We fit out remote-visit tables, and one customer, a garden centre, wants people at home to meet its staff and handle small things among the potted plants. We need a small remote-controlled robot: a round body on wheels, with two arms and two gripping hands.

1. Volume is 20 a year. The maker is a small-series robot workshop. No moulds or press tools will be made, and fitters work with hand tools.
2. The remote operator must see ahead, hear, speak and show a changing face, over the site's wireless network.
3. It drives on dry indoor tables at 0.1 m/s or more, turns on the spot and crosses table joints with 1 mm steps. With its arms carried forward it must pass between pots 420 mm apart.
4. Height is at most 300 mm with the hands low, and mass at most 4 kg.
5. Each hand carries 100 g at full reach. It must pinch leaves, plant labels and cards.
6. The hands must reach 120 mm ahead of the body at mid height, and work from 80 to 250 mm above the table. Each must turn a label from upright to flat, either way.
7. It runs 2.5 hours on a charge at an average of 25 W. It charges from the site's 19 V adapters, which have a 5.5 x 2.5 mm plug.
8. Any bystander can stop it. All drives then go dead, picture and sound stay on, and nothing restarts by itself.
9. It must not fall over when it brakes hard, when its drives go dead, or when a visitor presses 5 N down on one hand.
10. Nothing may break when it is lifted by its highest part with 60 N, knocked there from the front with 50 N, or pressed with 100 N on a shoulder or on the stop.
11. Fingertips will get damaged and must be replaceable on site.

## Design

Coordinates: x runs across, y backwards from the middle of the egg, z up from the table. Masses and centres of mass are estimates.

**1. What the arms must bear**

With the thumb up, the longest reach from the lift axis to the grasp is 221 mm. The lift carries the payload (0.1 x 9.81 x 0.22 = 0.22 N m), the hand (0.13 kg at 0.20 m, 0.26 N m) and the forearm (0.09 kg at 0.12 m, 0.11 N m), about 0.6 N m in all. I choose a serial bus servo of 1.0 N m rated and 2.9 N m peak. Its stall puts 2.9 / 0.221 = 13 N on the hand, which becomes the strength load for the arm.

**2. Standing up with dead drives**

Two wheels that balance would turn on the spot, but a balancing robot falls when the stop cuts its drives. So two driven 60 mm wheels stand at y -32, and two ball castors 189 mm behind them.

With 100 g in each hand the centre of mass lies about 24 mm behind the axle and 96 mm up. It starts to nod forward at a braking torque of 34 N x 24 / 96 x 0.03 / 2 = 0.13 N m a wheel, which the motors can exceed. A third castor touching the table in front could lift a driven wheel at a table joint. Instead a rounded glide sits 36 mm ahead of the axle, 2 mm off the table. The robot nods about 3 degrees onto it and comes back. To go further the wheels must leave the table, so the drives cannot tip it.

**3. A steel floor carries everything; the egg is only skin**

The base is 2 mm galvanised steel with two tabs bent down for the gear motors. A printed frame on it carries face, shoulders and front stop. A mast at the rear carries the loudspeaker box, which people will grab. Lifting goes from box to mast to plate, and the 2.5 mm shell is not in that path. The battery stands in the mast's foot, which helps to keep the mass behind the axle.

The stop button faces up between the castors. Pressed with 100 N on its rear edge, it levers with 100 x 0.013 = 1.3 N m, against 32.4 x 0.15 = 4.9 N m of weight. It stands on the tail cover, so here a printed shell does carry the load; its stress under 100 N is still to be worked out.

The speaker hides that button from the front, so a second one, in series with it, stands above the hood. The front edge of its head lies 5 mm behind the axle, so 100 N pressed down on it stays between wheels and castors and cannot tip the robot. Slanted back by 40 degrees, the press levers with 64 x 0.237 = 15 N m, against 77 x 0.169 + 4.9 = 18 N m. Carried by the hood, it would bend the bulkhead's two 9.3 x 4 mm legs with 100 x 0.036 = 3.6 N m, or 73 MPa. So the button stands on an arch between the frame's side walls, and the hood only has a 32 mm hole round its head. Beside the button's hole the arch bears about 50 x 0.01 = 0.5 N m, or 12 MPa.

**4. Shoulder: the servo turns, a bearing carries**

Hung straight on the servo's horn, the arm would put its bending moment into the gearbox. A press of 100 N on the shoulder cap acts 36.5 mm outside the bearing's middle, which makes 3.7 N m. A double-row angular contact bearing, 20 x 32 x 10, takes this in one narrow seat.

Outside it sits a cradle bent from 2 mm aluminium. Two 2.5 mm dowels on a 14 mm circle carry the torque: 2.9 / 0.014 = 207 N each, or 41 MPa on the sheet. One dowel enters a slot, which absorbs the pitch error. Printed lugs stop the arm at -30 and +80 degrees; the controller uses -15 to +75.

**5. Swing by a link**

A swing servo on the arm's own pivot would need a 35 mm case inside an arm 33 mm high. I leave it at the shoulder, upright in the cradle, and drive the arm by a 17 mm crank and a parallel link. The arm turns on a steel pin in two 685 bearings.

With the arm raised to 75 degrees and swung in by 35, gravity would load the swing with about 0.35 N m, against 0.5 rated. The controller allows only 10 degrees there, which leaves about 0.17 N m. The arm has a fixed bend of 65 degrees, which leads it round the body and brings the hands in front of the face without an elbow drive.

**6. Wrist**

A micro servo of 0.08 N m rated rolls the hand by 90 degrees each way. The payload, 25 mm off the axis, needs 0.025 N m, and the hand no more than that. The 13 N load puts 13 x 73.5 / 13 = 74 N on the front wrist bearing, so two 6800 bearings 13 mm apart carry the hand and the servo only turns it.

**7. One servo closes thumb and four fingers**

Tendons pull only one way and need return springs. A second servo adds weight at the arm's far end. So the thumb sits on the grip servo's horn, and its teeth drive a comb of four finger roots at 1:1. At stall the teeth see 0.44 / 0.0105 = 42 N, and 42 / (6 x 1.5 x 0.35) = 13 MPa at the root. A crossed brass link turns the fingertips so that the pads close nearly face to face. The first finger rises 6 mm to meet the thumb. Pads are 2.5 mm rubber. I estimate a pinch of 3 N at rated torque, to be tested.

**8. Face, power and stop**

- A 5 inch round display fills the front, with a wide-angle camera in front of its upper part.
- The pack is 11.1 V, 6 Ah: 66.6 Wh / 25 W = 2.7 h. It gives 20 A, against 15.1 A with everything stalled.
- The charger takes 15 to 24 V through a 5.5 x 2.5 jack and gives 2 A, so a full charge takes over 3 hours.
- Either stop opens a relay contact and a transistor in series with it. Computer, camera and speaker are fed ahead of both. Only a reset asked for by the operator re-arms the drives.
- Arm leads lie in open clips, so no plug has to be threaded through the shell or the arm's wall. Their loops keep 20 mm or more of slack at the ends of wrist and lift travel.

**9. Making 20 a year without moulds**

- Shells, frame, mast, brackets and arm halves: PETG, filament printed. Bearing seats are printed and then milled, because a printed bore does not hold a bearing fit.
- Hands: printed resin, for the fine teeth and finger joints.
- Base plate, cradles, crank, swing link and finger link: laser-cut sheet; plate and cradles are then bent.
- Lift shaft, wrist hub, swing pin and the grooved finger pins: turned. Knuckle pins: sawn bar, tapped at both ends.
- Pads and foam: cut from sheet.
- Servos, motors, wheels, castors, bearings, display, camera, speaker, computer and pack: bought.

**10. Assembly and service**

1. Fit standoffs and frame to the plate, then the face as one unit.
2. Fit motors and wheels, then both shoulders.
3. Fit power board and computer tray.
4. Slide on chin and hood from the front, put the front stop through the hood and tighten its nut from below, then slide on the body shell from behind.
5. Fit mast with speaker, then battery, tail and under tray.
6. Lay each wrist drive into the lower arm half, close the upper half over it, then build the hand.

With the under tray off and the tail drawn back, both large plugs lie free and, once its strap is off, the battery slides out to the rear. Fingertips hang on two 2 mm pins a hand, each kept by a clip at both ends.

**11. Check against the brief**

| Need | Verdict |
|---|---|
| 1 No moulds or press tools | Met |
| 1 Hand tools | Not met yet: the clinched standoffs take a press, so the base plate must be ordered with them fitted |
| 2 See, hear, speak, face | Met in equipment; network to be tested |
| 3 Speed, turning | Met: 48 rpm gives 0.15 m/s; the two wheels have separate drives and turn it on the spot |
| 3 Steps of 1 mm | Met while it drives level, with 2 mm under the glide; to be tested under braking, when the glide comes down. If it catches, the controller must brake with less than 0.13 N m a wheel |
| 3 Gap of 420 mm | Met: 375 mm over the elbows |
| 4 Height, mass | Met: 270 mm; about 3.3 kg |
| 5 Payload of 100 g | Met in joint torque; pinch to be tested |
| 6 Reach | Met: 145 mm ahead of the lens |
| 6 Working height | Met: about 70 to 306 mm at the grasp; any lower, the open fingers touch the table |
| 6 Turning a label | Met: 90 degrees each way |
| 7 Run time | 2.7 h worked out for a new pack; to be tested. That is only 7% to spare, which ageing will use up, so the pack needs larger cells: 3.5 Ah each would give 3.1 h |
| 7 Adapter | Met |
| 8 Stop | Met by the circuit; to be tested. One button stands in sight and reach from the front, the other behind the speaker. The joints have no brakes, so the arms sink, slowed by gears and a braking resistor |
| 9 Braking, dead drives | Met |
| 9 5 N on a hand | To be tested, as the margin is thin: it nods onto the glide, and with the arm swung fully out and the press at the fingertips the far wheel lifts at about 34 x 46 / 280 = 5.6 N, with levers taken from the line through glide and near wheel. The centre of mass must be measured first; if the margin goes, the glide must move forward |
| 10 Breakage | To be tested, falls included |
| 11 Fingertips | Met |

Under item 10 the robot does not stay put. A shoulder press above 32.4 x 61 / 36 = 55 N tips it sideways, and a knock above 4.9 / 0.238 = 21 N at the speaker can tip it back. To withstand 50 N there, the castors would have to stand 50 x 0.238 / 32.4 = 0.37 m behind the centre of mass instead of 0.15 m, too far to turn among the pots. The brief asks here that nothing breaks, so the breakage test must let the robot fall onto a table, sideways and backwards. Whether it may fall at all under such loads is still to be asked of the customer; if not, it needs a longer and wider base, and the pots must stand further apart.

Two more points stay open. The open shoulders and the hands can pinch a finger, so lift, swing and grip are held to rated torque in the servos; the force left in the gaps must be worked out before release. The raised arms can also reach the hood and the front stop, so the controller narrows the inward swing as they rise: from 35 degrees past the pose as drawn, at a lift of 15 degrees, evenly down to 10 at a lift of 45 and above. There the open thumb passes about 145 mm from the lift axis, while the hood's top lies at 121 mm, and it stays some 20 mm to the side of the button. Dead drives do not hold this limit: after a stop a raised arm can also sink inward, and its thumb then leans on the hood or the front stop with up to 0.35 / 0.16 = 2 N. This is to be tested with the stop.

design.py (build123d, millimetres) builds the pieces and their assembly, and ends with product, the parts list, where each made piece names the folder of its shop programs. Its other words: bodies: what moves as one, the first standing still; joins: how the copies of a body hold; joints: a tree, each at 0 in the pose drawn; loops: pins that close a linkage; couples: gears, screws, belts and cables; rolls: how it runs on the floor; cables: drawn only; order: each copy with the way it comes from, and how far; show: about six seconds of the product at work; along: threaded on before the wire is fixed; yearly: how many are made in a year; spec: the ratings, loads, sizes and flows of such a product; drives: what moves each axis; tools: tool points with their payload. Part 1 of 4:

FILE: design.py
"""Tabletop avatar robot: an egg-shaped body on two wheels, with two arms and two gripping hands."""
import math
from functools import cache

from build123d import *


# ---------------------------------------------------------------- holes and fits
M2_CLEAR, M25_CLEAR, M3_CLEAR, INSERT_D, INSERT_L = 2.3, 2.8, 3.4, 4, 4
PILOT_22, PILOT_29, SLIDE = 1.9, 2.5, 0.2
CLEAR_22, CLEAR_29, SMALL_SINK, LARGE_SINK, SMALL_POST = 2.4, 3.2, 4.6, 6.4, 5.6  # for screws of 2 to 2.2, and of 2.9 to 3
RING_FIT, SEAT_FIT = 0.005, 0.05  # interference: of a shaft in its bearing, of a bearing in a printed seat
PITCH = {2: 0.4, 2.5: 0.45, 3: 0.5}
PIN_THREAD, PIN_DRILL, PIN_CHAMFER = 8, 9.5, 0.2  # ends of the tapped pins
CHAMFER, WASHER_D, WASHER_T = 0.4, 9, 0.8
SWING_LEAD, HAND_LEAD, GRIP_LEAD, CLIP_MOUTH = 3, 2.5, 2, 0.8  # the arms' leads; a clip's slit, as a share of its lead

# ---------------------------------------------------------------- shells
EGG_R, EGG_LONG, EGG_Z, WALL = 105, 128, 114, 2.5
RIM_Y, RIM_BORE, CHIN_Y, SEAM_Z, SEAM = -94, 69, -54, 95, 0.4
LIP_R, LIP_Y = 72, -79
HOOD_EDGE = [(-40, 137), (2, 150), (40, 230)]  # y, z of the hood's rear edge
VENTS, VENT, VENT_EDGE = range(42, 67, 6), (7, 17), 2  # degrees from the top; width, length; from the edge
BODY_R, BODY_LONG, BODY_FRONT = 99, 115, -25
REAR_Z, COLLAR_R, COLLAR_Y = 125, 80, 86
TOP_VENT = (102, 50, 77)  # width, and its ends in y
SHOULDER_HOLE_R = 44
WELL_Y, WELL_Z, WELL_WALL, SKIRT_PLAY, WELL_PLAY = 2, 64, 69, 0.6, 3
TAIL = [(86, 77.2), (112, 77.2), (146, 66), (168, 56), (180, 49)]  # y, radius
TAIL_LAP, PANEL = 6, 2
TAIL_Y = TAIL[-1][0]
BOSS_CIRCLE, BOSS_D = 84, 9
HOOD_BOSSES, CHIN_BOSSES = (-58, -22, 22, 58), (-135, 135)  # degrees from the top
BODY_LUGS, TAIL_LUGS, LUG_H = [(51, 40), (48, 72)], [(43, 100), (22, 170)], 7
OUTLET_Y, OUTLET_ANGLES, OUTLET_PAD = 8, {SWING_LEAD: 118, HAND_LEAD: 124}, (12, 5)  # the arms' leads leave the body shell; degrees from the top

# ---------------------------------------------------------------- face
RING_Y, RING_R, RING_BORE = -77, 76, (74, 72)
CARRIER_Y, CARRIER_T, BEZEL = -59, 3, 1
SCREEN_R, DISPLAY_R, DISPLAY_T = 63.5, 68, 4  # 5 inch round panel
DISPLAY_Y = CARRIER_Y + CARRIER_T
FOAM_T = 3
EAR_CIRCLE, EARS, EAR_D = 81, (-40, 40, 180), 7
CAMERA_Y, CAMERA_Z, CAMERA_BOARD = -80, 162, (32, 28, 1.6)
CAMERA_HOLES = (21, 12.5)  # camera module pattern, M2
CAMERA_FIX_X, CAMERA_FIX_Y, CAMERA_PAD_Z = 8, -70, 190
CAMERA_LEAD_Z, CAMERA_WAY = 185, 6  # the lead is laid from above into open notches of this width

# ---------------------------------------------------------------- speaker and mast
BOX_W, BOX_H, BOX_Y, BOX_Z, BOX_WALL, BOX_CORNER = 116, 64, (56, 116), 206, 3.5, 12
BOX_MID = BOX_Z + BOX_H / 2
SPEAKER_W, SPEAKER_H, SPEAKER_Y, SPEAKER_CORNER = 106, 54, 58, 21
GRILLE_X, GRILLE, GRILLE_PITCH, GRILLE_HOLE = 27, (23.5, 21), 3.8, 2  # two oval fields of holes
GRILLE_RIM, GRILLE_SUNK = 1.8, 0.6  # the grille lies inside a raised rim
SPEAKER_FIX, SPEAKER_THREAD, SPEAKER_LEAD, SPEAKER_SLOT = (60, 16), 7, (-44, BOX_MID), (10, 18)  # the USB plug passes the slot
MIC_X = 34
MAST_W, MAST_Y, MAST_FOOT, MAST_KNEE, MAST_WALL = 112, (88, 123), 74, 122, 3
MAST_BACK = (76, 252)  # width and top of the flange behind the box
MAST_FIX = [(32.7, 97), (32.7, 122)]
BATTERY, BATTERY_Y, BATTERY_LEAD_Z, BATTERY_PLAY = (56, 38, 70), 91, 110, 0.5  # six 18650 cells
STRAP_Y, STRAP_Z, STRAP_T = 131, 84, 3

# ---------------------------------------------------------------- chassis
PLATE_Z, PLATE_T, PLATE_CORNER = 47, 2, 12
PLATE_UNDER = PLATE_Z - PLATE_T
PLATE = [(60, -46), (60, 20), (44, 177)]  # x, y of half the outline
TRAY_Z, TRAY_INSET, TRAY_WALL, TRAY_SEAT, TRAY_FIX = 9.5, 4, 2, 7, [(42, 24), (23, 134)]
PLATE_LEADS, GROMMET = (0, -7), (20, 15, 25)  # the motor leads' grommet; its hole, bore and flange: the plugs pass through
# The robot stands on its wheels and two rear castors, with the centre of mass 24 or more behind the axle. If it brakes hard or a hand is pushed down,
# it nods 3 degrees onto a glide ahead of the axle; to go further the wheels would have to leave the floor, so the drives cannot tip it.
WHEEL_Y, WHEEL_R, WHEEL_X, WHEEL_W, RIM_R = -32, 30, 67, 12, 24
MOTOR_X, MOTOR_D, MOTOR_L, MOTOR_HOLES, MOTOR_SHAFT = 63, 25, 61, 17, 4
TAB_W, TAB_LOW, MOTOR_BOSS, MOTOR_REACH = 28, 22, 7.3, 12
WHEEL_HUB, SET_SCREW_L = 9.5, 8
REAR_CASTOR = (15, 24, 12, 9.5, 31, 4.4)  # ball, cup, cup's height, rim to floor, rim, lip
CASTOR_AT, CASTOR_BOSS, CASTOR_RIB, TRAY_LIP = (25, 157), 14, 4, 19
GLIDE_Y, GLIDE_D, GLIDE_LIFT, GLIDE_EDGE, KEEL_H = -68, 12, 2, 4, 8  # the keel under the motors carries the glide
CLINCH_D, CLINCH_L = 4.2, 6
FRAME_Y, FRAME_R, FRAME_WINDOW, FRAME_BACK, FRAME_LOW = (-50, -46), 91, 56, -5, 27
STRUT_X, STRUT_Y, STRUT_T = (3.5, 10), FRAME_Y[1] + SEAM, 2.5  # two struts lead the glide's load up into the base plate
FRAME_FIX = [(46, -38), (46, -11)]
STACK_Y, STACK_HOLES, STACK_LOW, STACK_HIGH = 40, (72, 64), 10, 30
BOARD = (104, 80, 1.6)
BOARD_Z = PLATE_Z + STACK_LOW
SOCKETS = {  # x, y of the power board's sockets
    "battery": (0, 72), "thermistor": (-13, 73), "left wheel": (21, 7), "right wheel": (-21, 7), "front stop": (0, 7),
    "left hand": (47, 6), "left swing": (47, 16.5), "left lift": (47, 28), "servo regulator": (46, 43), "tail": (46, 66),
    "right hand": (-47, 6), "right swing": (-47, 16.5), "right lift": (-47, 28), "computer regulator": (-46, 41), "computer": (-47, 57.5), "display": (-47, 72),
}
CHARGER, CHARGER_AT = (22, 18), (-19, 59)
DRIVER_AT, DRIVER_ROWS = (21, 20), 10.16  # two rows of four pins at 2.54
SHELF_W, SHELF_Y, SHELF_Z, SHELF_T, SHELF_POST = 88, (4.5, 83), BOARD_Z + BOARD[2] + STACK_HIGH, 3, 6  # its front edge stands 1.5 behind the lift servos
SHELF_NOSE = (81, 24)  # width and rear end of its narrow front, which leaves the lift servos' plugs free
COMPUTER_Z = SHELF_Z + SHELF_T + SHELF_POST
COMPUTER, COMPUTER_Y, COMPUTER_HOLES, COMPUTER_SHIFT = (85, 56, 1.6), STACK_Y, (58, 49), -10  # Raspberry Pi pattern, M2.5
REGULATOR, REGULATOR_AT, REGULATOR_HOLES = (28, 16, 1.6), (16, 77.5), 22
STOP_AT, TURRET_D = (0, 155, 195), 34  # the stop button faces up, between the rear castors, which take the blow
FRONT_STOP_AT, FRONT_STOP_HOLE = (0, -12, 210.5), 32  # the second one, in sight from the front; the hood's hole clears its head
ARCH = [(15, 205.5), (16, 188), (56, 126), (63, 126), (24, 190), (21, 207.5), (14, 210.5)]  # x, z of half the arch that carries it
ARCH_W, ARCH_SEAT = 14, (26, 5)  # the seat's diameter and thickness
ROCKER_AT, JACK_AT, FAN_AT, USB_AT = (31, 122), (-31, 124), (0, 104), (0, 138)
USB_SHELL, USB_GRIP, USB_DEEP = (12, 4.5, 12), (16, 8, 28), 9  # USB-A plug: metal shell, moulding, and how far it goes in
USB_NOSE, USB_BODY, USB_EARS = (14.4, 7), (18, 10, 28), (30, 6)  # its panel socket; pitch and depth of the M3 ears
WING, WING_T, WING_H, WING_Y = (39.5, 57.5), 2.5, 30, (69, 90, 112)  # beside the mast, the board tray holds out two panel sockets
BATTERY_PLUG, TAIL_PLUG, PLUG_Z = (10, 14), (8, 22), 16  # Mini-Fit Plus 2 x 3 and Micro-Fit 2 x 6; above the tray
BATTERY_PITCH = 4.2
PLUG_FRONT, PLUG_MOUTH, PLUG_BACK, PLUG_NIB = -12, 10, 20, (4, 0.6)  # along their axis from the wing; the latch's width and catch
TIE_AT, TIE_D = (-71, 140, 116), 13
FAN, FAN_T, FAN_HOLES, FAN_FIX, FAN_BORE, FAN_BARS = 30, 10, 24, 3.2, 27.6, 5.6

# ---------------------------------------------------------------- servos
SERVO, SERVO_NOSE = (25, 45, 35), 10  # width, length, height; output axis from the nearer end
SERVO_HOLES = [(x, y) for x in (-10, 10) for y in (9, 30)]  # M2, in both faces
HORN_D, HORN_H, HORN_CIRCLE, HORN_PILOT, HORN_ROOM = 20, 4.5, 14, 6, 21.2  # 25-tooth disc horn, 4 x M3
MICRO, MICRO_NOSE, MICRO_COLLAR, MICRO_HOLES = (12, 23, 23), 6, 4, (0, 12)
MICRO_SOCKET = (3.6, 6, 3.5)  # keyed bus socket, and its depth: the wrist servo has two in its base, the grip servo one in each side
BAR, BAR_TOP = (4, 14, 2), 8  # bar horn, and its top above the case

# ---------------------------------------------------------------- shoulder: x outward, -y along the level arm
LIFT_Y, LIFT_Z, LIFT_POSE = -32, 95, 18.5
LIFT_STOPS = (-30, 80)  # from level, beyond the controller's range: the cradle meets a lug on the cheek before the arm's leads draw tight
LIFT_LUG_H, DOWN_LUG_R = 8, 31  # the lugs' height; inner radius of the one that stops the falling arm
UP_LUG, UP_LUG_FOOT = (18, 27), (8.5, 3, 2)  # the other's sides, along the cradle's flange; length, height and fillet of its foot
CHEEK_X, CHEEK_FACE, CHEEK_R, CHEEK_DISC, CHEEK_LOW = 63.5, 79, 42, 2.5, 33
CHEEK_FIX, CHEEK_SEAT = [(-8, 25), (22, 22)], 6
CHEEK_BLOCK, CHEEK_WEB, CASE_FIT = (-19, 36), 2.5, 2.1  # its ends in y; the web under the servo's screws, and their close holes
LIFT_BEARING, LIFT_BEARING_X = (20, 32, 10, 23.8), 68.5  # 3804, two angular rows for the arm's moment: bore, outside, width, inner ring's outside
KEEPER_CIRCLE, KEEPER_ANGLES = 19.4, (55, 125)
CRADLE_X, CRADLE_Y, CRADLE_FLANGE = 82.5, (-13, 25.5), 11  # a bent channel on the lift shaft's end
DOWEL, DOWEL_SEAT, DOWEL_HOLE = (2.5, 6), 2.49, 2.52  # two carry the lift's torque: reamed tight in the shaft, a push fit in the cradle
DOWEL_SLOT = 1  # the rear dowel enters a slot so much longer than wide, which takes up the error of their pitch
SHAFT_SHOULDER, SHAFT_END = LIFT_BEARING_X + LIFT_BEARING[2] - CHEEK_X - HORN_H, CRADLE_X - CHEEK_X - HORN_H
SHAFT_COLLAR = 23.5
SWING_SERVO, SWING_TOP, FLANGE = (100, -8), 12, 2
FORK_PLAY, FORK_LEAD_IN, FORK_RELIEF = 0.1, 0.5, (4, 0.3)  # cradle and bracket are milled to the servo's height and this play; run-out for the cutter
SWING_LOW = SWING_TOP - SERVO[2] - FORK_PLAY
CRADLE_STOCK, CRADLE_LAND, CRADLE_CORNER = 0.3, 6.5, 2  # bent narrow by this on each side; the depth that is then milled
SWING_BACK, SWING_SOCKET_Z = SWING_SERVO[1] - SERVO_NOSE + SERVO[1], SWING_TOP - SERVO[2] / 2
BRACKET_LIP = 6
SWING_CLIP, SWING_CLIP_ARM = (103, 40), (5, 9)  # x, y of the bracket's clip behind the servo's plug; its length and height
BRACKET_WALL, BRACKET_LEAD = 3.5, (119.5, -15)  # x, z of the clip for the hand's lead
PIVOT, POST_D, POST_H = (143, -30), 18, 23
WEB_ROOT, WEB_KNEE = 10, [(128, -11), (134, 2)]  # the web from the bracket's wall to its post
SWING_STOPS = (-35, 40)  # from the pose, beyond the controller's range: an edge of the arm's fork meets a rib on the post
SWING_RIB = (13, 2, 12, 1)  # each rib's reach across the arm, its thickness at the tip and at the post, and its corners' radius
SWING_BEARING = (5, 11, 5, 6.9)  # 685
SWING_PIN = (4.99, 27, 3)  # journals, a push fit in the bearings; length; thread
PIN_COLLAR = (6.8, POST_H - 2 * SWING_BEARING[2])  # between the inner rings
PIN_SOCKET = 5.1
CRANK_R, CRANK_T, LINK_T, BUSH_D, BUSH_L = 17, 3, 2, 4.97, 2.4
LINK_EYE, LINK_W, LINK_HOLE = 9.6, 6, 5  # reamed
BUSH_FLANGE, BUSH_BORE, SPACER_D = (7.5, 0.6), 3.1, 9
BUSH_H = BUSH_L + BUSH_FLANGE[1]
CRANK_Z = SWING_TOP + HORN_H
LINK_L = math.dist(SWING_SERVO, PIVOT)
CRANK_POSE = -math.degrees(math.atan2(SWING_SERVO[1] - PIVOT[1], PIVOT[0] - SWING_SERVO[0]))
CAP_X, CAP_R, CAP_RIM, CAP_Z, CAP_TOP, CAP_CUT, CAP_FIX = 110, 34, 28.5, 22.5, 39, 95, (122, 17)
CAP_POST = (9.5, 6)
DISH_X, DISH_R, DISH_H, DISH_FIX, DISH_SEAT = 108, 19.5, 6, (119, 7), 1.8

# ---------------------------------------------------------------- arm
ARM_W, ARM_H, ARM_EDGE, ARM_ROOT, CUFF_EDGE = 26, 33, 4.5, 11, 3.5
UPPER_L, UPPER_OUT, FORE_L, FORE_IN, ELBOW_R = 74, 30, 96, 35, 30
WRIST_Z, FORK, FORK_EDGE = 2.5, 11.9, 8
ARM_SOLID, ARM_LEADS, PLUG_ROOM = 62, {HAND_LEAD: 32, GRIP_LEAD: 39}, 5.2  # solid length at the wrist; lead holes from the pivot; half the way for the plugs
ARM_FIX, ARM_SEAT, ARM_PILOT = [(2, -20), (-1.5, -22)], -1, 7.5  # screws from the pivot and the elbow
CUFF_FIX, CUFF_SEAT = (9.3, 11), -7.5  # two screws between the wrist's bearings draw the halves onto them
PEG_AT, PEG = (9.5, 40), (3, 2.4)  # two pegs locate the halves
WRIST_BEARING, WRIST_LIP, WRIST_SPACER = (10, 19, 5, 12.9), 2, (10.1, 8)  # two 6800, and the bore and length of the spacer between them
WRIST_RINGS = (WRIST_LIP, WRIST_LIP + WRIST_BEARING[2] + WRIST_SPACER[1])  # where each begins
MOUNT, MOUNT_EAR, MOUNT_FIX = (14, 15.5, 2.5), (21.4, 3, 9.5), (8, 6)  # the wrist servo's mount: plate; span, thickness and length of its ears; their screws
HUB_D, HUB_FLANGE, HUB_END, HUB_FIX, HUB_SEAT = 22, (1, 5), -23, 8, -5
HUB_SHOULDER, HUB_SINK, HUB_SLOT = 12.5, 4.4, BAR[0] + 0.05
WRIST_SERVO_Y = -HUB_END - BAR[2] + BAR_TOP
ROLL_POSE = {"left": 2, "right": 8}

# ---------------------------------------------------------------- hand: -y along the forearm, -x toward the thumb
NECK_D, NECK_L, NECK_Z = 26, 7, -4
PALM_Y, PALM_TOP, PALM_LOW = (-33, -16), 14, -47.5
PALM_SIDE = [(2.5, PALM_TOP), (-22, PALM_TOP), (-31, 9), (-31, -24), (-22, -30), (-11, PALM_LOW), (2.5, PALM_LOW)]  # x, z; square at the thumb's side, round the grip servo
MODULE, TEETH, PRESSURE, BACKLASH, GEAR_Z, GEAR_T = 1.5, 14, 25, 0.15, 8, 6
ROOT_FILLET, HORN_TURN = 0.38 * MODULE, 45  # the thumb's horn lies askew, away from its teeth
KNUCKLE = (10, -24)
THUMB = (KNUCKLE[0] - MODULE * TEETH - 0.2, KNUCKLE[1])
GRIP_SERVO_Z = GEAR_Z + BAR[2] - BAR_TOP
PALM_FLOOR, PALM_SEAT, GRIP_SOCKET_AT, PLUG_WINDOW = 3, 4, (10, -4), (6, 9)
PALM_CLIP, CLIP_LUG = (-22, -8, -16), (5, 5)  # grips the white lead, so that its plug feels no pull
PAD_T, PAD_SEAT, FINGER_PAD = 2.5, 0.5, (7, 12)  # rubber pads, each in a shallow seat
THUMB_PAD, THUMB_LAND, THUMB_LEAN = (9, 26), (6.7, -28, 19.5), 3  # the facet on the thumb's inner side
HEEL = ((-6.5, -5.5), 43, 38, 7)  # middle, width, height and corner of the palm's heel
THUMB_IN, THUMB_SEAT = 75, GEAR_Z + 6
THUMB_ROWS = [(-10, 10, 14.4, 18), (-3, 18, 14.4, 22.5), (6, 19, 14.4, 27.5), (14, 17, 14.4, 30), (24, 14, 14.4, 29.5), (45, 13, 13.5, 28), (46, 11.5, 14.2, 27.3)]  # along, width, bottom, top
FINGER_T, FINGER_H, LITTLE_H, FINGER_EDGE, FINGER_Z = 14, 15, 11.5, 4, (11.5, -9.5, -25, -38.75)  # parallel, on one knuckle pin
FINGER_OUT, PHALANX, TIP_BEND = 32, 24, 18
SHORT_TIP, LONG_TIP, LITTLE_TIP = (20, FINGER_H, 12), (24, FINGER_H, 9), (24, LITTLE_H, 5.5)  # length, height, height at the point
FINGER_RISE = 6  # the first finger climbs to the thumb's height, so that their pads meet
TIP_Z = (FINGER_Z[0] + FINGER_RISE, *FINGER_Z[1:])
FINGERS_TOP, FINGERS_LOW = FINGER_Z[0] + FINGER_H / 2, FINGER_Z[-1] - LITTLE_H / 2
SIDE_PLAY, LUG_T = 0.3, 2.7
KNUCKLE_PIN = (4, FINGERS_TOP - FINGERS_LOW + 2 * SIDE_PLAY + LUG_T + 1, 2.5)
BARREL_R, JOINT_R, TONGUE_R, TONGUE_H = 4.3, 7.2, 3.4, 6.4
PIN_D, PIN_RUN, PIN_SEAT = 2, 2.2, 2.1
PIN_SPAN, PIN_GROOVE, PIN_END = FINGERS_TOP + FINGER_RISE - FINGERS_LOW, (1.5, 0.5), 0.8  # between its grooves for DIN 6799 clips; beyond them
# The link's two pins: the fingertips curl in over the first half of the stroke and straighten over the second, so that the pads close face to face
ANCHOR_R, ANCHOR_ANGLE, CURL_R, CURL_ANGLE, TIP_BACK = 8.5, 7, 5, -5, 10
ROD_Z, ROD_T, ROD_W, ROD_EYE, ANCHOR_T = 2.1, 1.5, 3.6, 5.2, 3.6
GRIP_OPEN, GRIP = -7, 57.8  # at the knuckle; shut, the first finger's pad presses on the outer half of the thumb's
GRIP_OVERRUN = 2.7  # the stroke that is left when the pads meet takes up the play of teeth and pins
GRIP_STOP = -12  # beyond the controller's range: a dog on the thumb meets a lug in the guard while the teeth are still in mesh
DOG_ANGLE, DOG_ARC, DOG_R = 135, 35, (9, 11.3)  # where the dog begins, from the line of centres; its width and the lug's; the radii between which they meet

CUT, KEEP = Mode.SUBTRACT, Mode.INTERSECT
UP, DOWN, FRONT, BACK, LEFT, RIGHT = (0, 0, 1), (0, 0, -1), (0, -1, 0), (0, 1, 0), (1, 0, 0), (-1, 0, 0)
ORIGIN = [Location()]
SIDES = ("left", "right")


# ================================================================ places
def facing(point, way):
    """A place whose z points that way."""
    turn = {UP: (0, 0, 0), DOWN: (180, 0, 0), FRONT: (90, 0, 0), BACK: (-90, 0, 0), LEFT: (0, 90, 0), RIGHT: (0, -90, 0)}[way]
    return Location(point, turn)


def mirrored(at):
    """The same place on the robot's other side, for a piece that is symmetric about its own YZ plane."""
    p, r = at.position, at.orientation
    return Location((-p.X, p.Y, p.Z), (r.X, -r.Y, -r.Z))


def on(side, at):
    return at if side == "left" else mirrored(at)


def both(places):
    return [on(side, at) for side in SIDES for at in places]


def pairs(points, z, way):
    return [facing((s * x, y, z), way) for x, y in points for s in (1, -1)]


def grid(pitch):
    return [(sx * pitch[0] / 2, sy * pitch[1] / 2) for sx in (1, -1) for sy in (1, -1)]


def clock(radius, degrees):
    """x, z of a point about the egg's axis, by its angle from the top."""
    return radius * math.sin(math.radians(degrees)), EGG_Z + radius * math.cos(math.radians(degrees))


def dial(radius, angles, y):
    return [facing((x, y, z), BACK) for x, z in (clock(radius, a) for a in angles)]


def shifted(places, z):
    return [at * Pos(0, 0, z) for at in places]


def within(frame, places):
    return [frame * at for at in places]


def xy(at):
    return at.position.X, at.position.Y


def across(y):
    """The plane at y, with sketch coordinates x, z; it extrudes toward the front."""
    return Plane.XZ.offset(-y)


AXIAL = Plane((0, 0, EGG_Z), x_dir=BACK, z_dir=RIGHT)  # sketch coordinates y, radius
EGG_AXIS = Axis((0, 0, EGG_Z), BACK)
REAR_AXIAL, REAR_AXIS = Plane((0, 0, REAR_Z), x_dir=BACK, z_dir=RIGHT), Axis((0, 0, REAR_Z), BACK)

HOOD_SCREWS = dial(BOSS_CIRCLE, HOOD_BOSSES, FRAME_Y[1])
CHIN_SCREWS = dial(BOSS_CIRCLE - 2, CHIN_BOSSES, FRAME_Y[1])
FACE_SCREWS = dial(EAR_CIRCLE, EARS, FRAME_Y[1])
BRACKET_SCREWS = pairs([(CAMERA_FIX_X, CAMERA_FIX_Y)], CAMERA_PAD_Z, UP)
CAMERA = facing((0, CAMERA_Y, CAMERA_Z), FRONT)
CAMERA_SCREWS = within(CAMERA, [Pos(x, y, CAMERA_BOARD[2]) for x, y in grid(CAMERA_HOLES)])
FRAME_SCREWS = pairs(FRAME_FIX, PLATE_UNDER, DOWN)
BODY_SCREWS = pairs(BODY_LUGS, PLATE_UNDER, DOWN)
TAIL_SCREWS = pairs(TAIL_LUGS, PLATE_UNDER, DOWN)
MAST_SCREWS = pairs(MAST_FIX, PLATE_UNDER, DOWN)
TRAY_SCREWS = pairs(TRAY_FIX, PLATE_UNDER - TRAY_SEAT, DOWN)
STRAP_SCREWS = [facing((s * MAST_FIX[0][0], STRAP_Y + STRAP_T, STRAP_Z), BACK) for s in (1, -1)]
SPEAKER_SCREWS = [facing((x, MAST_Y[1], BOX_MID + z), BACK) for x, z in grid(SPEAKER_FIX)]
GLIDE = Pos(0, GLIDE_Y, TRAY_Z)
TRAY_NUTS = pairs(TRAY_FIX, PLATE_Z, DOWN)
STANDOFFS = [Pos(x, STACK_Y + y, PLATE_Z) for x, y in grid(STACK_HOLES)]
COMPUTER_FIX = [(x + COMPUTER_SHIFT, y) for x, y in grid(COMPUTER_HOLES)]
COMPUTER_SCREWS = [Pos(x, COMPUTER_Y + y, COMPUTER_Z + COMPUTER[2]) for x, y in COMPUTER_FIX]
REGULATORS = pairs([REGULATOR_AT], COMPUTER_Z, UP)
REGULATOR_SCREWS = [at * Pos(s * REGULATOR_HOLES / 2, 0, REGULATOR[2]) for at in REGULATORS for s in (1, -1)]
STOP, FRONT_STOP = Pos(*STOP_AT), Pos(*FRONT_STOP_AT)
STOPS = {"Stop button": STOP, "Front stop": FRONT_STOP}
ROCKER, JACK, USB = (facing((x, TAIL_Y, z), BACK) for x, z in (ROCKER_AT, JACK_AT, USB_AT))
USB_SCREWS = [USB * Pos(s * USB_EARS[0] / 2, 0) for s in (1, -1)]
USB_CLIPS = [facing((x, s * USB_SHELL[1] / 2, 6.2 - USB_DEEP), way) for x in (-3, 3) for s, way in ((1, BACK), (-1, FRONT))]
TAIL_SOCKET, BATTERY_SOCKET = (facing((s * sum(WING) / 2, WING_Y[2], SHELF_Z + SHELF_T + PLUG_Z), BACK) * Rot(0, 0, turn) for s, turn in ((1, 0), (-1, 180)))
TIE = Pos(*TIE_AT)
FAN_PLACE = facing((FAN_AT[0], TAIL_Y - PANEL, FAN_AT[1]), FRONT)
FAN_SCREWS = [facing((FAN_AT[0] + x, TAIL_Y, FAN_AT[1] + z), BACK) for x, z in grid((FAN_HOLES, FAN_HOLES))]
FAN_NUTS = [at * facing((0, 0, -PANEL - FAN_T), DOWN) for at in FAN_SCREWS]

# the left side's places; the right side mirrors them
CASTOR = Pos(*CASTOR_AT, TRAY_Z)
OUTLETS = {d: Location((0, OUTLET_Y, EGG_Z), (0, angle, 0)) * Location((0, 0, BODY_R), (0, 0, 180)) for d, angle in OUTLET_ANGLES.items()}
MOTOR = facing((MOTOR_X, WHEEL_Y, WHEEL_R), LEFT)
MOTOR_SCREWS = [MOTOR * Pos(0, s * MOTOR_HOLES / 2, PLATE_T) for s in (1, -1)]
WHEEL_SCREW = facing((0, WHEEL_HUB, MOTOR_REACH - 3), BACK)
CHEEK = facing((CHEEK_X, LIFT_Y, LIFT_Z), LEFT)  # its x points down, its y back
CHEEK_SCREWS = [Pos(s * z, y, CHEEK_SEAT) for y, z in CHEEK_FIX for s in (1, -1)]
CASE_SCREWS = [Pos(x, y, CHEEK_WEB) for x, y in SERVO_HOLES]
KEEPERS = [Rot(0, 0, s * a) * Pos(0, KEEPER_CIRCLE, LIFT_BEARING_X + LIFT_BEARING[2] - CHEEK_X) for a in KEEPER_ANGLES for s in (1, -1)]
HORN_HOLES = [Rot(0, 0, a) * Pos(HORN_CIRCLE / 2, 0) for a in (45, 135, 225, 315)]
SHOULDER = Location((0, LIFT_Y, LIFT_Z), (-LIFT_POSE, 0, 0))
DOWEL_HOLES = [Pos(0, s * HORN_CIRCLE / 2) for s in (1, -1)]
CRADLE_SEAT = facing((CRADLE_X + FLANGE, 0, 0), LEFT)
SHAFT_SCREWS, DOWELS = within(CRADLE_SEAT, HORN_HOLES), within(CRADLE_SEAT, DOWEL_HOLES)
SWING = Pos(*SWING_SERVO, SWING_TOP)
SWING_SCREWS = {s: [facing((SWING_SERVO[0] + x, SWING_SERVO[1] + y, z), way) for z, way in ((SWING_TOP + lip, UP), (SWING_LOW - lip, DOWN)) for x, y in SERVO_HOLES if x * s > 0]
                for s, lip in ((-1, FLANGE - CRADLE_STOCK), (1, FLANGE))}
CRANK = Location((*SWING_SERVO, CRANK_Z), (0, 0, CRANK_POSE))
CRANK_PIN = CRANK * Pos(0, CRANK_R, CRANK_T)
LEVER_PIN = Location((*PIVOT, CRANK_Z + CRANK_T), (0, 0, CRANK_POSE)) * Pos(0, CRANK_R)
CAP_SCREWS = [facing((CAP_FIX[0], s * CAP_FIX[1], SWING_TOP - 1), DOWN) for s in (1, -1)]
DISH_Z = SWING_LOW - FLANGE
DISH_SCREWS = [facing((DISH_FIX[0], s * DISH_FIX[1], DISH_Z - DISH_SEAT), DOWN) for s in (1, -1)]
PIVOT_ENDS = [facing((*PIVOT, ARM_H / 2), UP), facing((*PIVOT, -ARM_H / 2), DOWN)]
UPPER = Location((*PIVOT, 0), (0, 0, UPPER_OUT))
ELBOW = UPPER * Location((0, -UPPER_L, 0), (0, 0, -UPPER_OUT - FORE_IN))
WRIST = ELBOW * Pos(0, -FORE_L, WRIST_Z)
ARM_SCREWS = [facing((*xy(leg * Pos(*at)), ARM_SEAT), DOWN) for leg, at in zip((UPPER, ELBOW), ARM_FIX)]
CUFF_SCREWS = [facing((*xy(WRIST * Pos(s * CUFF_FIX[0], CUFF_FIX[1])), CUFF_SEAT), DOWN) for s in (1, -1)]
PEGS = within(WRIST, pairs([PEG_AT], 0, UP))
WRIST_MOUNT = WRIST * facing((0, WRIST_SERVO_Y + MICRO[2], 0), BACK)  # its y points down
MOUNT_SERVO_SCREWS = [Pos(0, y, MOUNT[2]) for y in MICRO_HOLES]
MOUNT_SCREWS = [facing((s * MOUNT_FIX[0], -MOUNT_EAR[1], MOUNT_FIX[1]), FRONT) for s in (1, -1)]
ARM_LEAD_HOLES = {d: UPPER * facing((-ARM_W / 2, -along, WRIST_Z), RIGHT) for d, along in ARM_LEADS.items()}
WRIST_SOCKETS = [facing((s * PLUG_ROOM / 2, MICRO_HOLES[1] / 2, -MICRO[2]), DOWN) for s in (1, -1)]
PALM_SCREWS = [facing((0, -HUB_FLANGE[1] - PALM_SEAT, NECK_Z + s * HUB_FIX), FRONT) for s in (1, -1)]
GRIP_SERVO = Location((*THUMB, GRIP_SERVO_Z), (0, 0, 90))
GRIP_SCREWS = [GRIP_SERVO * facing((0, y, -MICRO[2] - PALM_FLOOR), DOWN) for y in MICRO_HOLES]
GRIP_SOCKETS = both([facing((MICRO[0] / 2, *GRIP_SOCKET_AT), LEFT) * Rot(0, 0, 90)])
GRIP_SOCKET = GRIP_SERVO * GRIP_SOCKETS[0]  # the one toward the wrist
THUMB_PAD_SEAT = facing(THUMB_LAND, LEFT) * Rot(THUMB_LEAN, 0, 0)
TIP_PAD_SEATS = {length: Pos(0, FINGER_PAD[1] / 2 - length, FINGER_T / 2 - PAD_SEAT) for length in (SHORT_TIP[0], LONG_TIP[0])}
KNUCKLE_ENDS = [facing((*KNUCKLE, FINGERS_TOP + SIDE_PLAY + LUG_T), UP), facing((*KNUCKLE, FINGERS_LOW - SIDE_PLAY - LUG_T), DOWN)]
FINGER = Location((*KNUCKLE, 0), (0, 0, FINGER_OUT))
TIP = FINGER * Location((0, -PHALANX, 0), (0, 0, -TIP_BEND))
ANCHOR = FINGER * Rot(0, 0, -ANCHOR_ANGLE) * Pos(0, -ANCHOR_R)
CURL_PIN = Rot(0, 0, CURL_ANGLE + TIP_BEND) * Pos(CURL_R, 0)  # in the fingertip
CURL = TIP * CURL_PIN
ROD_L = math.dist(xy(ANCHOR), xy(CURL))
ROD = Location((*xy(ANCHOR), ROD_Z), (0, 0, math.degrees(math.atan2(CURL.position.Y - ANCHOR.position.Y, CURL.position.X - ANCHOR.position.X)) - 90))
TIP_PINS = [facing((0, 0, 0), LEFT), facing((0, CURL_PIN.position.Y, -CURL_PIN.position.X), LEFT)]


# ================================================================ features
def block(x0, x1, y0, y1, z0, z1, mode=Mode.ADD, at=Location()):
    """A box between those limits."""
    with Locations(at * Pos((x0 + x1) / 2, (y0 + y1) / 2, (z0 + z1) / 2)):
        Box(abs(x1 - x0), abs(y1 - y0), abs(z1 - z0), mode=mode)


def prism(at, section, z0, z1, mode=Mode.ADD):
    """A box of that section about a place's z."""
    block(-section[0] / 2, section[0] / 2, -section[1] / 2, section[1] / 2, z0, z1, mode, at)


def boss(places, d, z0, z1, mode=Mode.ADD):
    """A cylinder at each place, from z0 to z1 along the place's own z."""
    with Locations(*shifted(places, (z0 + z1) / 2)):
        Cylinder(d / 2, abs(z1 - z0), mode=mode)


def bore(places, d, z0, z1):
    boss(places, d, z0, z1, CUT)


def lead_in(places, d, z, size=CHAMFER):
    """A chamfer at the mouth z of a bore that opens toward each place's +z."""
    with Locations(*shifted(places, z - size / 2)):
        Cone(d / 2, d / 2 + size, size, mode=CUT)


def insert_holes(places, z):
    """Holes for M3 heat-set inserts under the face at z, with room for the screw's tip."""
    bore(places, INSERT_D, z, z - INSERT_L)
    bore(places, M3_CLEAR, z, z - INSERT_L - 2)


def lead_clip(places, d, z0, z1, reach):
    """A bore that grips a lead, and a narrower slit toward each place's +y through which it is pressed in sideways."""
    bore(places, d, z0, z1)
    for at in places:
        block(-CLIP_MOUTH * d / 2, CLIP_MOUTH * d / 2, 0, reach, z0, z1, CUT, at)


def outline(plane, points, radius=0):
    with BuildSketch(plane) as sketch:
        with BuildLine():
            Polyline(*points, close=True)
        make_face()
        if radius:
            fillet(sketch.vertices(), radius)
    return sketch.sketch


def sector(at, r0, r1, z0, z1, degrees):
    """A part of a ring about a place's z, from its x onward."""
    revolve(outline(Plane(at * Rot(90, 0, 0)), [(r0, z0), (r1, z0), (r1, z1), (r0, z1)]), at.z_axis, degrees)


def both_halves(half):
    return [*half, *[(-a, b) for a, b in reversed(half)]]


def turned(profile):
    """A solid of revolution about z, from its (radius, z) profile."""
    with BuildPart() as part:
        revolve(outline(Plane.XZ, profile), Axis.Z)
    return part.part


def other_hand(left):
    with BuildPart() as right:
        add(mirror(left, Plane.YZ, mode=Mode.PRIVATE))
    return right.part


def plate_outline(z, grow=0):
    with BuildSketch(Plane.XY.offset(z)) as sketch:
        Polygon(*both_halves(PLATE), align=None)
        if grow:
            offset(amount=grow, kind=Kind.INTERSECTION)
        fillet(sketch.vertices(), PLATE_CORNER + grow)
    return sketch.sketch


@cache
def egg(radius, wall, y0, y1, long=EGG_LONG):
    """The egg between two planes, less a wall."""
    with BuildPart() as part:
        with BuildSketch(AXIAL):
            Ellipse(long - wall, radius - wall)
            with Locations((y0, 0)):
                Rectangle(y1 - y0, radius + 1, align=Align.MIN, mode=KEEP)
        revolve(axis=EGG_AXIS)
    return part.part


def egg_radius(y, radius=EGG_R):
    return radius * math.sqrt(1 - (y / EGG_LONG) ** 2)


def shoulder_openings():
    bore([facing((0, LIFT_Y, LIFT_Z), LEFT)], 2 * SHOULDER_HOLE_R, -EGG_R - 5, EGG_R + 5)


def shell_bosses(screws):
    """Posts that reach from the front shell back to the frame."""
    with BuildPart() as posts:
        boss(screws, BOSS_D, FRAME_Y[0] - FRAME_Y[1], -45)
        add(egg(EGG_R, 1, RIM_Y, 0), mode=KEEP)
    return posts.part


def skirt(y0, y1):
    """The plinth that a rear shell stands on, round the base plate's edge."""
    with BuildPart() as plinth:
        extrude(plate_outline(PLATE_UNDER, SKIRT_PLAY + WALL), EGG_Z - PLATE_UNDER)
        block(-EGG_R, EGG_R, y0, y1, 0, EGG_Z, KEEP)
    return plinth.part


def shell_lugs(screws, reach):
    """Feet that reach in from a rear shell, each along its way, and lie on the base plate."""
    with BuildPart() as lugs:
        for at, (dx, dy) in zip(screws, reach):
            x, y = xy(at)
            with BuildSketch(Plane.XY.offset(PLATE_Z)):
                SlotCenterPoint((x + math.copysign(dx, x), y + dy), (x, y), BOSS_D)
            extrude(amount=LUG_H)
        extrude(plate_outline(0, SKIRT_PLAY + WALL - 0.5), EGG_Z, mode=KEEP)
    return lugs.part


def gear_teeth(plane, angles):
    """The root circle, with an involute tooth at each of those angles."""
    pitch, pressure = MODULE * TEETH / 2, math.radians(PRESSURE)
    base, root, tip = pitch * math.cos(pressure), pitch - 1.25 * MODULE, pitch + MODULE
    involute = lambda a: math.tan(a) - a
    half = lambda r: (math.pi * MODULE / 2 - BACKLASH) / (2 * pitch) + involute(pressure) - involute(math.acos(min(base / r, 1)))
    radii = [base + (tip - base) * k / 4 for k in range(5)]
    with BuildSketch(plane) as sketch:
        Circle(root)
        for angle in angles:
            at = lambda r, s: Vector(r, 0).rotate(Axis.Z, angle + s * math.degrees(half(r)))
            with BuildLine():
                for s in (1, -1):
                    Spline(*[at(r, s) for r in radii])
                Line(at(tip, 1), at(tip, -1))
                Polyline(at(base, 1), at(root - 0.5, 1), at(root - 0.5, -1), at(base, -1))
            make_face()
        fillet([v for v in sketch.vertices() if abs(math.hypot(v.X, v.Y) - root) < 0.01 and abs(v.Y) > 0.01], ROOT_FILLET)
    return sketch.sketch


def fork_mouth(x, inward, y0, y1):
    """The lead-in on both lips of a fork that the swing servo slides into."""
    c = FORK_LEAD_IN
    mouth = [(x, SWING_LOW - c), (x + inward * c, SWING_LOW), (x + inward * c, SWING_TOP), (x, SWING_TOP + c)]
    extrude(outline(across(y1), mouth), y1 - y0, dir=FRONT, mode=CUT)


def rounded_section(plane, centre, width, height, radius):
    with BuildSketch(plane) as sketch:
        with Locations(centre):
            RectangleRounded(width, height, radius)
    return sketch.sketch


# ================================================================ shells
def make_hood():
    with BuildPart() as hood:
        add(egg(EGG_R, 0, RIM_Y, 45))
        add(egg(EGG_R, WALL, RIM_Y - 1, 46), mode=CUT)
        bore([facing((0, RIM_Y, EGG_Z), BACK)], 2 * RIM_BORE, 0, 2 * WALL)  # a land blunts the rim's inner edge
        side = [(RIM_Y - 5, SEAM_Z), (HOOD_EDGE[0][0], SEAM_Z), *HOOD_EDGE, (RIM_Y - 5, HOOD_EDGE[-1][1])]
        extrude(outline(Plane.YZ, side), EGG_R + 5, both=True, mode=KEEP)
        shoulder_openings()
        (y1, z1), (y2, z2) = HOOD_EDGE[1:]
        for angle in [s * a for a in VENTS for s in (1, -1)]:  # air slots along the rear edge
            x, z = clock(EGG_R - 1, angle)
            edge = y1 + (z - z1) * (y2 - y1) / (z2 - z1)
            with BuildSketch(Plane(Location((x, edge - VENT_EDGE - VENT[1] / 2 - 1, z), (0, angle, 0)))):
                RectangleRounded(*VENT, 2)
            extrude(amount=8, both=True, mode=CUT)
        bore([FRONT_STOP], FRONT_STOP_HOLE, 0, 12)
        add(shell_bosses(HOOD_SCREWS))
        insert_holes(HOOD_SCREWS, FRAME_Y[0] - FRAME_Y[1])
    return hood.part


def make_chin():
    with BuildPart() as chin:
        add(egg(EGG_R, 0, RIM_Y, CHIN_Y))
        add(egg(EGG_R, WALL, RIM_Y - 1, 0), mode=CUT)
        rim = egg_radius(RIM_Y)
        lip = [(RIM_Y, rim - 3.5), (LIP_Y, LIP_R), (LIP_Y, LIP_R + 2), (RIM_Y + 2, rim), (RIM_Y, rim - 1)]
        revolve(outline(AXIAL, lip), EGG_AXIS)  # the lower lip runs in to the white ring
        block(-EGG_R, EGG_R, RIM_Y - 1, 0, SEAM_Z - SEAM, 2 * EGG_Z, CUT)
        shoulder_openings()
        bore(both([MOTOR]), 2 * (WHEEL_R + WELL_PLAY), WHEEL_X - MOTOR_X - WELL_PLAY, EGG_R)  # wheel arches
        add(shell_bosses(CHIN_SCREWS))
        insert_holes(CHIN_SCREWS, FRAME_Y[0] - FRAME_Y[1])
    return chin.part


def make_body_shell():
    (y0, z0), (y1, z1), (y2, z2) = HOOD_EDGE
    collar = [facing((0, COLLAR_Y, REAR_Z), FRONT)]
    with BuildPart() as shell:
        add(egg(BODY_R, 0, BODY_FRONT, COLLAR_Y - 1, BODY_LONG))
        boss(collar, 2 * COLLAR_R, 0, 50)
        add(skirt(WELL_Y, COLLAR_Y))
        add(egg(BODY_R, WALL, BODY_FRONT - 1, COLLAR_Y - 2, BODY_LONG), mode=CUT)
        bore(collar, 2 * (COLLAR_R - WALL), 0, 51)
        extrude(plate_outline(0, SKIRT_PLAY), EGG_Z, mode=CUT)
        under_hood = [(y0, z0 + 4), (y1 + 2, z1 + 2), (y2 + 4, z2), (y0, z2)]
        extrude(outline(Plane.YZ, under_hood), EGG_R + 5, both=True, mode=CUT)
        boss(both(OUTLETS.values()), OUTLET_PAD[0], -WALL / 2, -OUTLET_PAD[1])
        for d, at in OUTLETS.items():  # they hold the leads well outside the circle that the cradle sweeps
            lead_clip(both([at]), d, 1, -OUTLET_PAD[1], OUTLET_PAD[0])
        shoulder_openings()
        block(-EGG_R, EGG_R, BODY_FRONT - 1, WELL_Y, 0, WELL_Z, CUT)  # wheel wells
        with BuildPart():  # their inner walls
            add(skirt(FRAME_BACK + 1, COLLAR_Y - TAIL_LAP - 2))
            block(-EGG_R, EGG_R, BODY_FRONT, COLLAR_Y, PLATE_Z + SEAM, WELL_WALL, KEEP)
            extrude(plate_outline(0, SKIRT_PLAY), EGG_Z, mode=CUT)
        with BuildSketch(Plane.XY.offset(EGG_Z)):  # air inlet under the speaker box
            with Locations((0, sum(TOP_VENT[1:]) / 2)):
                RectangleRounded(TOP_VENT[0], TOP_VENT[2] - TOP_VENT[1], 3)
        extrude(amount=EGG_R, mode=CUT)
        add(shell_lugs(BODY_SCREWS, [(10, 0)] * 4))
        insert_holes(BODY_SCREWS, -PLATE_T)
    return shell.part


@cache
def tail_skin(wall, panel):
    points = [(y, r - wall * (1 + k / 10)) for k, (y, r) in enumerate(TAIL)]
    with BuildPart() as skin:
        with BuildSketch(REAR_AXIAL):
            with BuildLine():
                Spline(*points)
                front = COLLAR_Y - TAIL_LAP - wall
                Polyline(points[-1], (TAIL_Y, 0), (front, 0), (front, points[0][1]), points[0])
            make_face()
            if panel:
                with Locations((TAIL_Y - panel, 0)):
                    Rectangle(2 * panel, EGG_R, align=Align.MIN, mode=CUT)
        revolve(axis=REAR_AXIS)
    return skin.part


def make_tail_cover():
    with BuildPart() as tail:
        add(tail_skin(0, 0))
        add(skirt(COLLAR_Y + SEAM, TAIL_Y))
        boss([STOP], TURRET_D, 0, -TURRET_D)  # turret for the stop button
        add(tail_skin(WALL, PANEL), mode=CUT)
        bore([STOP], TURRET_D - 2 * WALL, -PANEL, -TURRET_D)
        extrude(plate_outline(0, SKIRT_PLAY), EGG_Z, mode=CUT)
        block(-MAST_W / 2 - 0.5, MAST_W / 2 + 0.5, 0, MAST_Y[1] + 0.5, EGG_Z, BOX_Z, CUT)  # notch for the mast
        add(shell_lugs(TAIL_SCREWS, [(10, 0)] * 2 + [(0, 10)] * 2))
        insert_holes(TAIL_SCREWS, -PLATE_T)
        add(TIE * sleeve(TIE_D, TIE_D + 3.6, -2.2, 2.2), mode=CUT)  # eye for the cable tie
        # stop button, and in the rear panel main switch, charging socket, the speaker's socket and fan
        for at, d in ((STOP, 16.2), (ROCKER, 20), (JACK, 12.2)):
            bore([at], d, 0, -PANEL)
        prism(USB, [size + 3 * SLIDE for size in USB_NOSE], 0, -PANEL, CUT)
        bore(FAN_SCREWS + USB_SCREWS, M3_CLEAR, 0, -PANEL)
        with BuildSketch(across(TAIL_Y)):
            with Locations(FAN_AT):
                Circle(FAN_BORE / 2)
                with GridLocations(FAN_BARS, 0, 4, 1):
                    Rectangle(1.6, FAN, mode=CUT)
        extrude(amount=PANEL, mode=CUT)
    return tail.part


# ================================================================ face
def camera_notch(y0, y1, floor):
    """A way for the camera's lead that is open at the top, so that neither of its plugs has to pass."""
    block(-CAMERA_WAY / 2, CAMERA_WAY / 2, y0, y1, floor, EGG_Z + EGG_R, CUT)


def make_face_ring():
    with BuildPart() as ring:
        profile = [(RING_Y, RING_BORE[0]), (CARRIER_Y, RING_BORE[1]), (CARRIER_Y, RING_R), (RING_Y, RING_R)]
        revolve(outline(AXIAL, profile), EGG_AXIS)
        ears = shifted(FACE_SCREWS, CARRIER_Y - FRAME_Y[1])
        for at, angle in zip(ears, EARS):
            block(-EAR_D / 2, EAR_D / 2, 0, EAR_CIRCLE - RING_R + 1, -8, 0, at=at * Rot(0, 0, angle))
        boss(ears, EAR_D, 0, -8)
        bore(ears, PILOT_29, 0, -8)
        block(-14, 14, RING_Y, CARRIER_Y, CAMERA_PAD_Z - 5, CAMERA_PAD_Z)  # flat seat for the camera bracket
        bore(BRACKET_SCREWS, CLEAR_22, 1, -6)
        block(-CAMERA_WAY / 2, CAMERA_WAY / 2, CARRIER_Y - 5, CARRIER_Y, CAMERA_PAD_Z - 5, CAMERA_PAD_Z - 2.5, CUT)  # way for the camera's lead
    return ring.part

def make_display_carrier():
    centre = [facing((0, CARRIER_Y, EGG_Z), BACK)]
    deep = FRAME_Y[0] - CARRIER_Y
    with BuildPart() as carrier:
        boss(centre, 2 * RING_R, 0, deep - 1.5)
        ears = shifted(FACE_SCREWS, CARRIER_Y - FRAME_Y[1])
        for at, angle in zip(ears, EARS):
            block(-EAR_D / 2, EAR_D / 2, 0, EAR_CIRCLE - RING_R + 4, 0, deep, at=at * Rot(0, 0, angle))
        boss(ears, EAR_D, 0, deep)
        bore(ears, M3_CLEAR, 0, deep)
        bore(centre, 2 * SCREEN_R, 0, deep)
        bore(centre, 2 * (DISPLAY_R + SLIDE), CARRIER_T, deep)
        lead_in(centre, 2 * (DISPLAY_R + SLIDE), deep - 1.5, 0.6)
        lead_in([facing((0, CARRIER_Y, EGG_Z), FRONT)], 2 * SCREEN_R, 0, BEZEL)
        camera_notch(CARRIER_Y, FRAME_Y[0], EGG_Z + DISPLAY_R - 1)
    return carrier.part


def make_display_foam():
    with BuildPart() as foam:
        with BuildSketch():
            Circle(CHEEK_X - 1)
            Circle(FRAME_WINDOW + 0.5, mode=CUT)
        extrude(amount=FOAM_T)
    return foam.part


def make_camera_bracket():
    half, top = CAMERA_BOARD[0] / 2, CAMERA_PAD_Z - 5
    with BuildPart() as bracket:
        side = [(CAMERA_Y + 2, CAMERA_Z - 11), (CAMERA_Y + 7, CAMERA_Z - 11), (CAMERA_Y + 7, top - 15), (CAMERA_FIX_Y + 4.5, top - 7.5), (CAMERA_FIX_Y + 4.5, top), (CAMERA_Y + 2, top)]
        extrude(outline(Plane.YZ, side), half - 2, both=True)
        boss(CAMERA_SCREWS, 5, -CAMERA_BOARD[2], -CAMERA_BOARD[2] - 3)
        bore(CAMERA_SCREWS, PILOT_22, 0, -7.6)
        bore(BRACKET_SCREWS, PILOT_22, 0, -11)
        camera_notch(CAMERA_Y, CARRIER_Y, CAMERA_Z + 11)
    return bracket.part


def make_camera():
    w, h, t = CAMERA_BOARD
    with BuildPart() as camera:
        with BuildSketch():
            RectangleRounded(w, h, 2)
            with GridLocations(*CAMERA_HOLES, 2, 2):
                Circle(1.2, mode=CUT)
        extrude(amount=t)
        block(-7.5, 7.5, -7.5, 7.5, t, t + 4)
        add(turned([(0, t), (7, t), (7, 11), (8.5, 12), (8.5, 17), (7.5, 18), (4.5, 18), (4, 17), (0, 17)]))  # M12 wide-angle lens
    return camera.part


def make_camera_lens():
    return turned([(0, 17), (3.8, 17), (3, 17.7), (0, 18.2)])


def make_camera_socket():
    with BuildPart() as socket:
        block(-12, 12, CAMERA_BOARD[1] / 2 - 3, CAMERA_BOARD[1] / 2 + 2, CAMERA_BOARD[2], CAMERA_BOARD[2] + 6)
    return socket.part


def make_display():
    with BuildPart() as display:
        boss(ORIGIN, 2 * DISPLAY_R, 0, -DISPLAY_T)
    return display.part


def make_display_board():
    with BuildPart() as board:
        block(-26, 26, -32, 32, -DISPLAY_T, -DISPLAY_T - 1.6)
        block(-8, 8, 12, 23, -DISPLAY_T, -DISPLAY_T - 8)  # video and supply socket
        block(-6, 6, -14, -2, -DISPLAY_T, -DISPLAY_T - 3)
    return board.part


# ================================================================ speaker and mast
def make_speaker_box():
    with BuildPart() as box:
        extrude(rounded_section(across(BOX_Y[1]), (0, BOX_MID), BOX_W, BOX_H, BOX_CORNER), BOX_Y[1] - BOX_Y[0])
        room = rounded_section(across(BOX_Y[1] - BOX_WALL), (0, BOX_MID), BOX_W - 2 * BOX_WALL, BOX_H - 2 * BOX_WALL, BOX_CORNER - BOX_WALL)
        extrude(room, BOX_Y[1], mode=CUT)
        chamfer(box.faces().sort_by(Axis.Y)[0].edges(), 0.7)
        bore(SPEAKER_SCREWS, M3_CLEAR, 0, BOX_Y[1] - BOX_WALL - MAST_Y[1])
        extrude(rounded_section(across(BOX_Y[1]), SPEAKER_LEAD, *SPEAKER_SLOT, 2), BOX_WALL, mode=CUT)
    return box.part


def make_speaker():
    back = BOX_Y[1] - BOX_WALL
    steps = range(-6, 7)
    holes = [(s * GRILLE_X + i * GRILLE_PITCH, BOX_MID + k * GRILLE_PITCH) for s in (1, -1) for i in steps for k in steps if math.hypot(i / GRILLE[0], k / GRILLE[1]) * GRILLE_PITCH < 1]
    with BuildPart() as speaker:
        extrude(rounded_section(across(back), (0, BOX_MID), SPEAKER_W, SPEAKER_H, SPEAKER_CORNER), back - SPEAKER_Y)
        fillet(speaker.faces().sort_by(Axis.Y)[0].edges(), 1.2)
        grille = rounded_section(across(SPEAKER_Y), (0, BOX_MID), SPEAKER_W - 2 * GRILLE_RIM, SPEAKER_H - 2 * GRILLE_RIM, SPEAKER_CORNER - GRILLE_RIM)
        extrude(grille, -GRILLE_SUNK, mode=CUT)
        bore([facing((x, SPEAKER_Y, z), FRONT) for x, z in holes], GRILLE_HOLE, 0, -2.5)
        bore(SPEAKER_SCREWS, 3, back - MAST_Y[1], back - MAST_Y[1] - SPEAKER_THREAD)
    return speaker.part


def make_microphone():
    with BuildPart() as mic:
        block(-4, 4, -6, 5, -1.2, BOX_WALL + 1.2)
        fillet(mic.edges().filter_by(Axis.Y), 1.5)
        block(-4, 4, 0, 5, 0, BOX_WALL, CUT)  # its clip grips the box's edge
        bore([facing((0, -6, BOX_WALL / 2), FRONT)], 2, 0, -1)
    return mic.part


def make_mast():
    foot, half, bay = MAST_FOOT / 2, MAST_W / 2, BATTERY[0] / 2 + BATTERY_PLAY
    roof = PLATE_Z + BATTERY[2]
    flare = MAST_KNEE + 1.2 * (half - foot)
    with BuildPart() as mast:
        extrude(outline(across(MAST_Y[1]), both_halves([(foot, PLATE_Z), (foot, MAST_KNEE), (half, flare), (half, BOX_Z)])), MAST_Y[1] - MAST_Y[0])
        fillet(mast.edges().filter_by(Axis.Z).group_by(Axis.Z)[-1], 2)
        block(-foot, foot, MAST_Y[1], STRAP_Y, PLATE_Z, STRAP_Z + 12)
        room = [(bay, PLATE_Z), (bay, MAST_KNEE - 4), (half - MAST_WALL, flare + 2), (half - MAST_WALL, BOX_Z)]
        extrude(outline(across(BOX_Y[1]), both_halves(room)), BOX_Y[1] - BATTERY_Y, mode=CUT)
        gable = [(bay, PLATE_Z), (bay, roof), (2, roof + bay)]  # the battery's bay
        extrude(outline(across(STRAP_Y), both_halves(gable)), STRAP_Y - BATTERY_Y, mode=CUT)
        with BuildSketch(across(MAST_Y[1])) as flange:
            with Locations((0, BOX_Z)):
                Rectangle(MAST_BACK[0], MAST_BACK[1] - BOX_Z, align=(Align.CENTER, Align.MIN))
            fillet(flange.vertices().group_by(Axis.Y)[-1], 6)
        extrude(amount=MAST_Y[1] - BOX_Y[1])
        bore([facing((0, MAST_Y[0], roof + 11), FRONT)], 18, 0, -MAST_WALL)  # cooling air
        bore(SPEAKER_SCREWS, M3_CLEAR, 0, BOX_Y[1] - MAST_Y[1])
        insert_holes(MAST_SCREWS, -PLATE_T)
        insert_holes(STRAP_SCREWS, -STRAP_T)
    return mast.part


def make_battery():
    with BuildPart() as battery:
        with BuildSketch():
            RectangleRounded(*BATTERY[:2], 9)
        extrude(amount=BATTERY[2])
    return battery.part


def make_battery_strap():
    with BuildPart() as strap:
        with BuildSketch():
            RectangleRounded(MAST_FOOT + 2, 18, 4)
            with GridLocations(2 * MAST_FIX[0][0], 0, 2, 1):
                Circle(M3_CLEAR / 2, mode=CUT)
        extrude(amount=STRAP_T)
    return strap.part


def make_battery_pad():
    with BuildPart() as pad:
        with BuildSketch():
            RectangleRounded(36, 16, 2)
        extrude(amount=FOAM_T)
    return pad.part


# ================================================================ chassis
def make_base_plate():
    inner, outer = MOTOR_X, MOTOR_X + PLATE_T
    with BuildPart() as plate:
        extrude(plate_outline(PLATE_UNDER), PLATE_T)
        with BuildSketch(across(WHEEL_Y)) as tabs:  # two tabs, bent down, carry the motors
            Polygon((-outer, TAB_LOW), (outer, TAB_LOW), (outer, PLATE_Z), (-outer, PLATE_Z), align=None)
            fillet(tabs.vertices().group_by(Axis.Y)[-1], 2 * PLATE_T)
            with Locations((0, PLATE_UNDER)):
                RectangleRounded(2 * inner, PLATE_Z, PLATE_T, align=(Align.CENTER, Align.MAX), mode=CUT)
        extrude(amount=TAB_W / 2, both=True)
        block(-outer, outer, WHEEL_Y - MOTOR_BOSS / 2, WHEEL_Y + MOTOR_BOSS / 2, 0, WHEEL_R, CUT)  # the gearbox's boss slides up this slot
        bore(both([MOTOR]), MOTOR_BOSS, -1, 3)
        bore(both(MOTOR_SCREWS), M3_CLEAR, 1, -3)
        bore(FRAME_SCREWS + BODY_SCREWS + TAIL_SCREWS + MAST_SCREWS, M3_CLEAR, 1, -3)
        bore(STANDOFFS + TRAY_NUTS, CLINCH_D, 3, -3)  # for M3 self-clinching standoffs
        bore([Pos(*PLATE_LEADS, PLATE_Z)], GROMMET[0], 1, -3)
    return plate.part
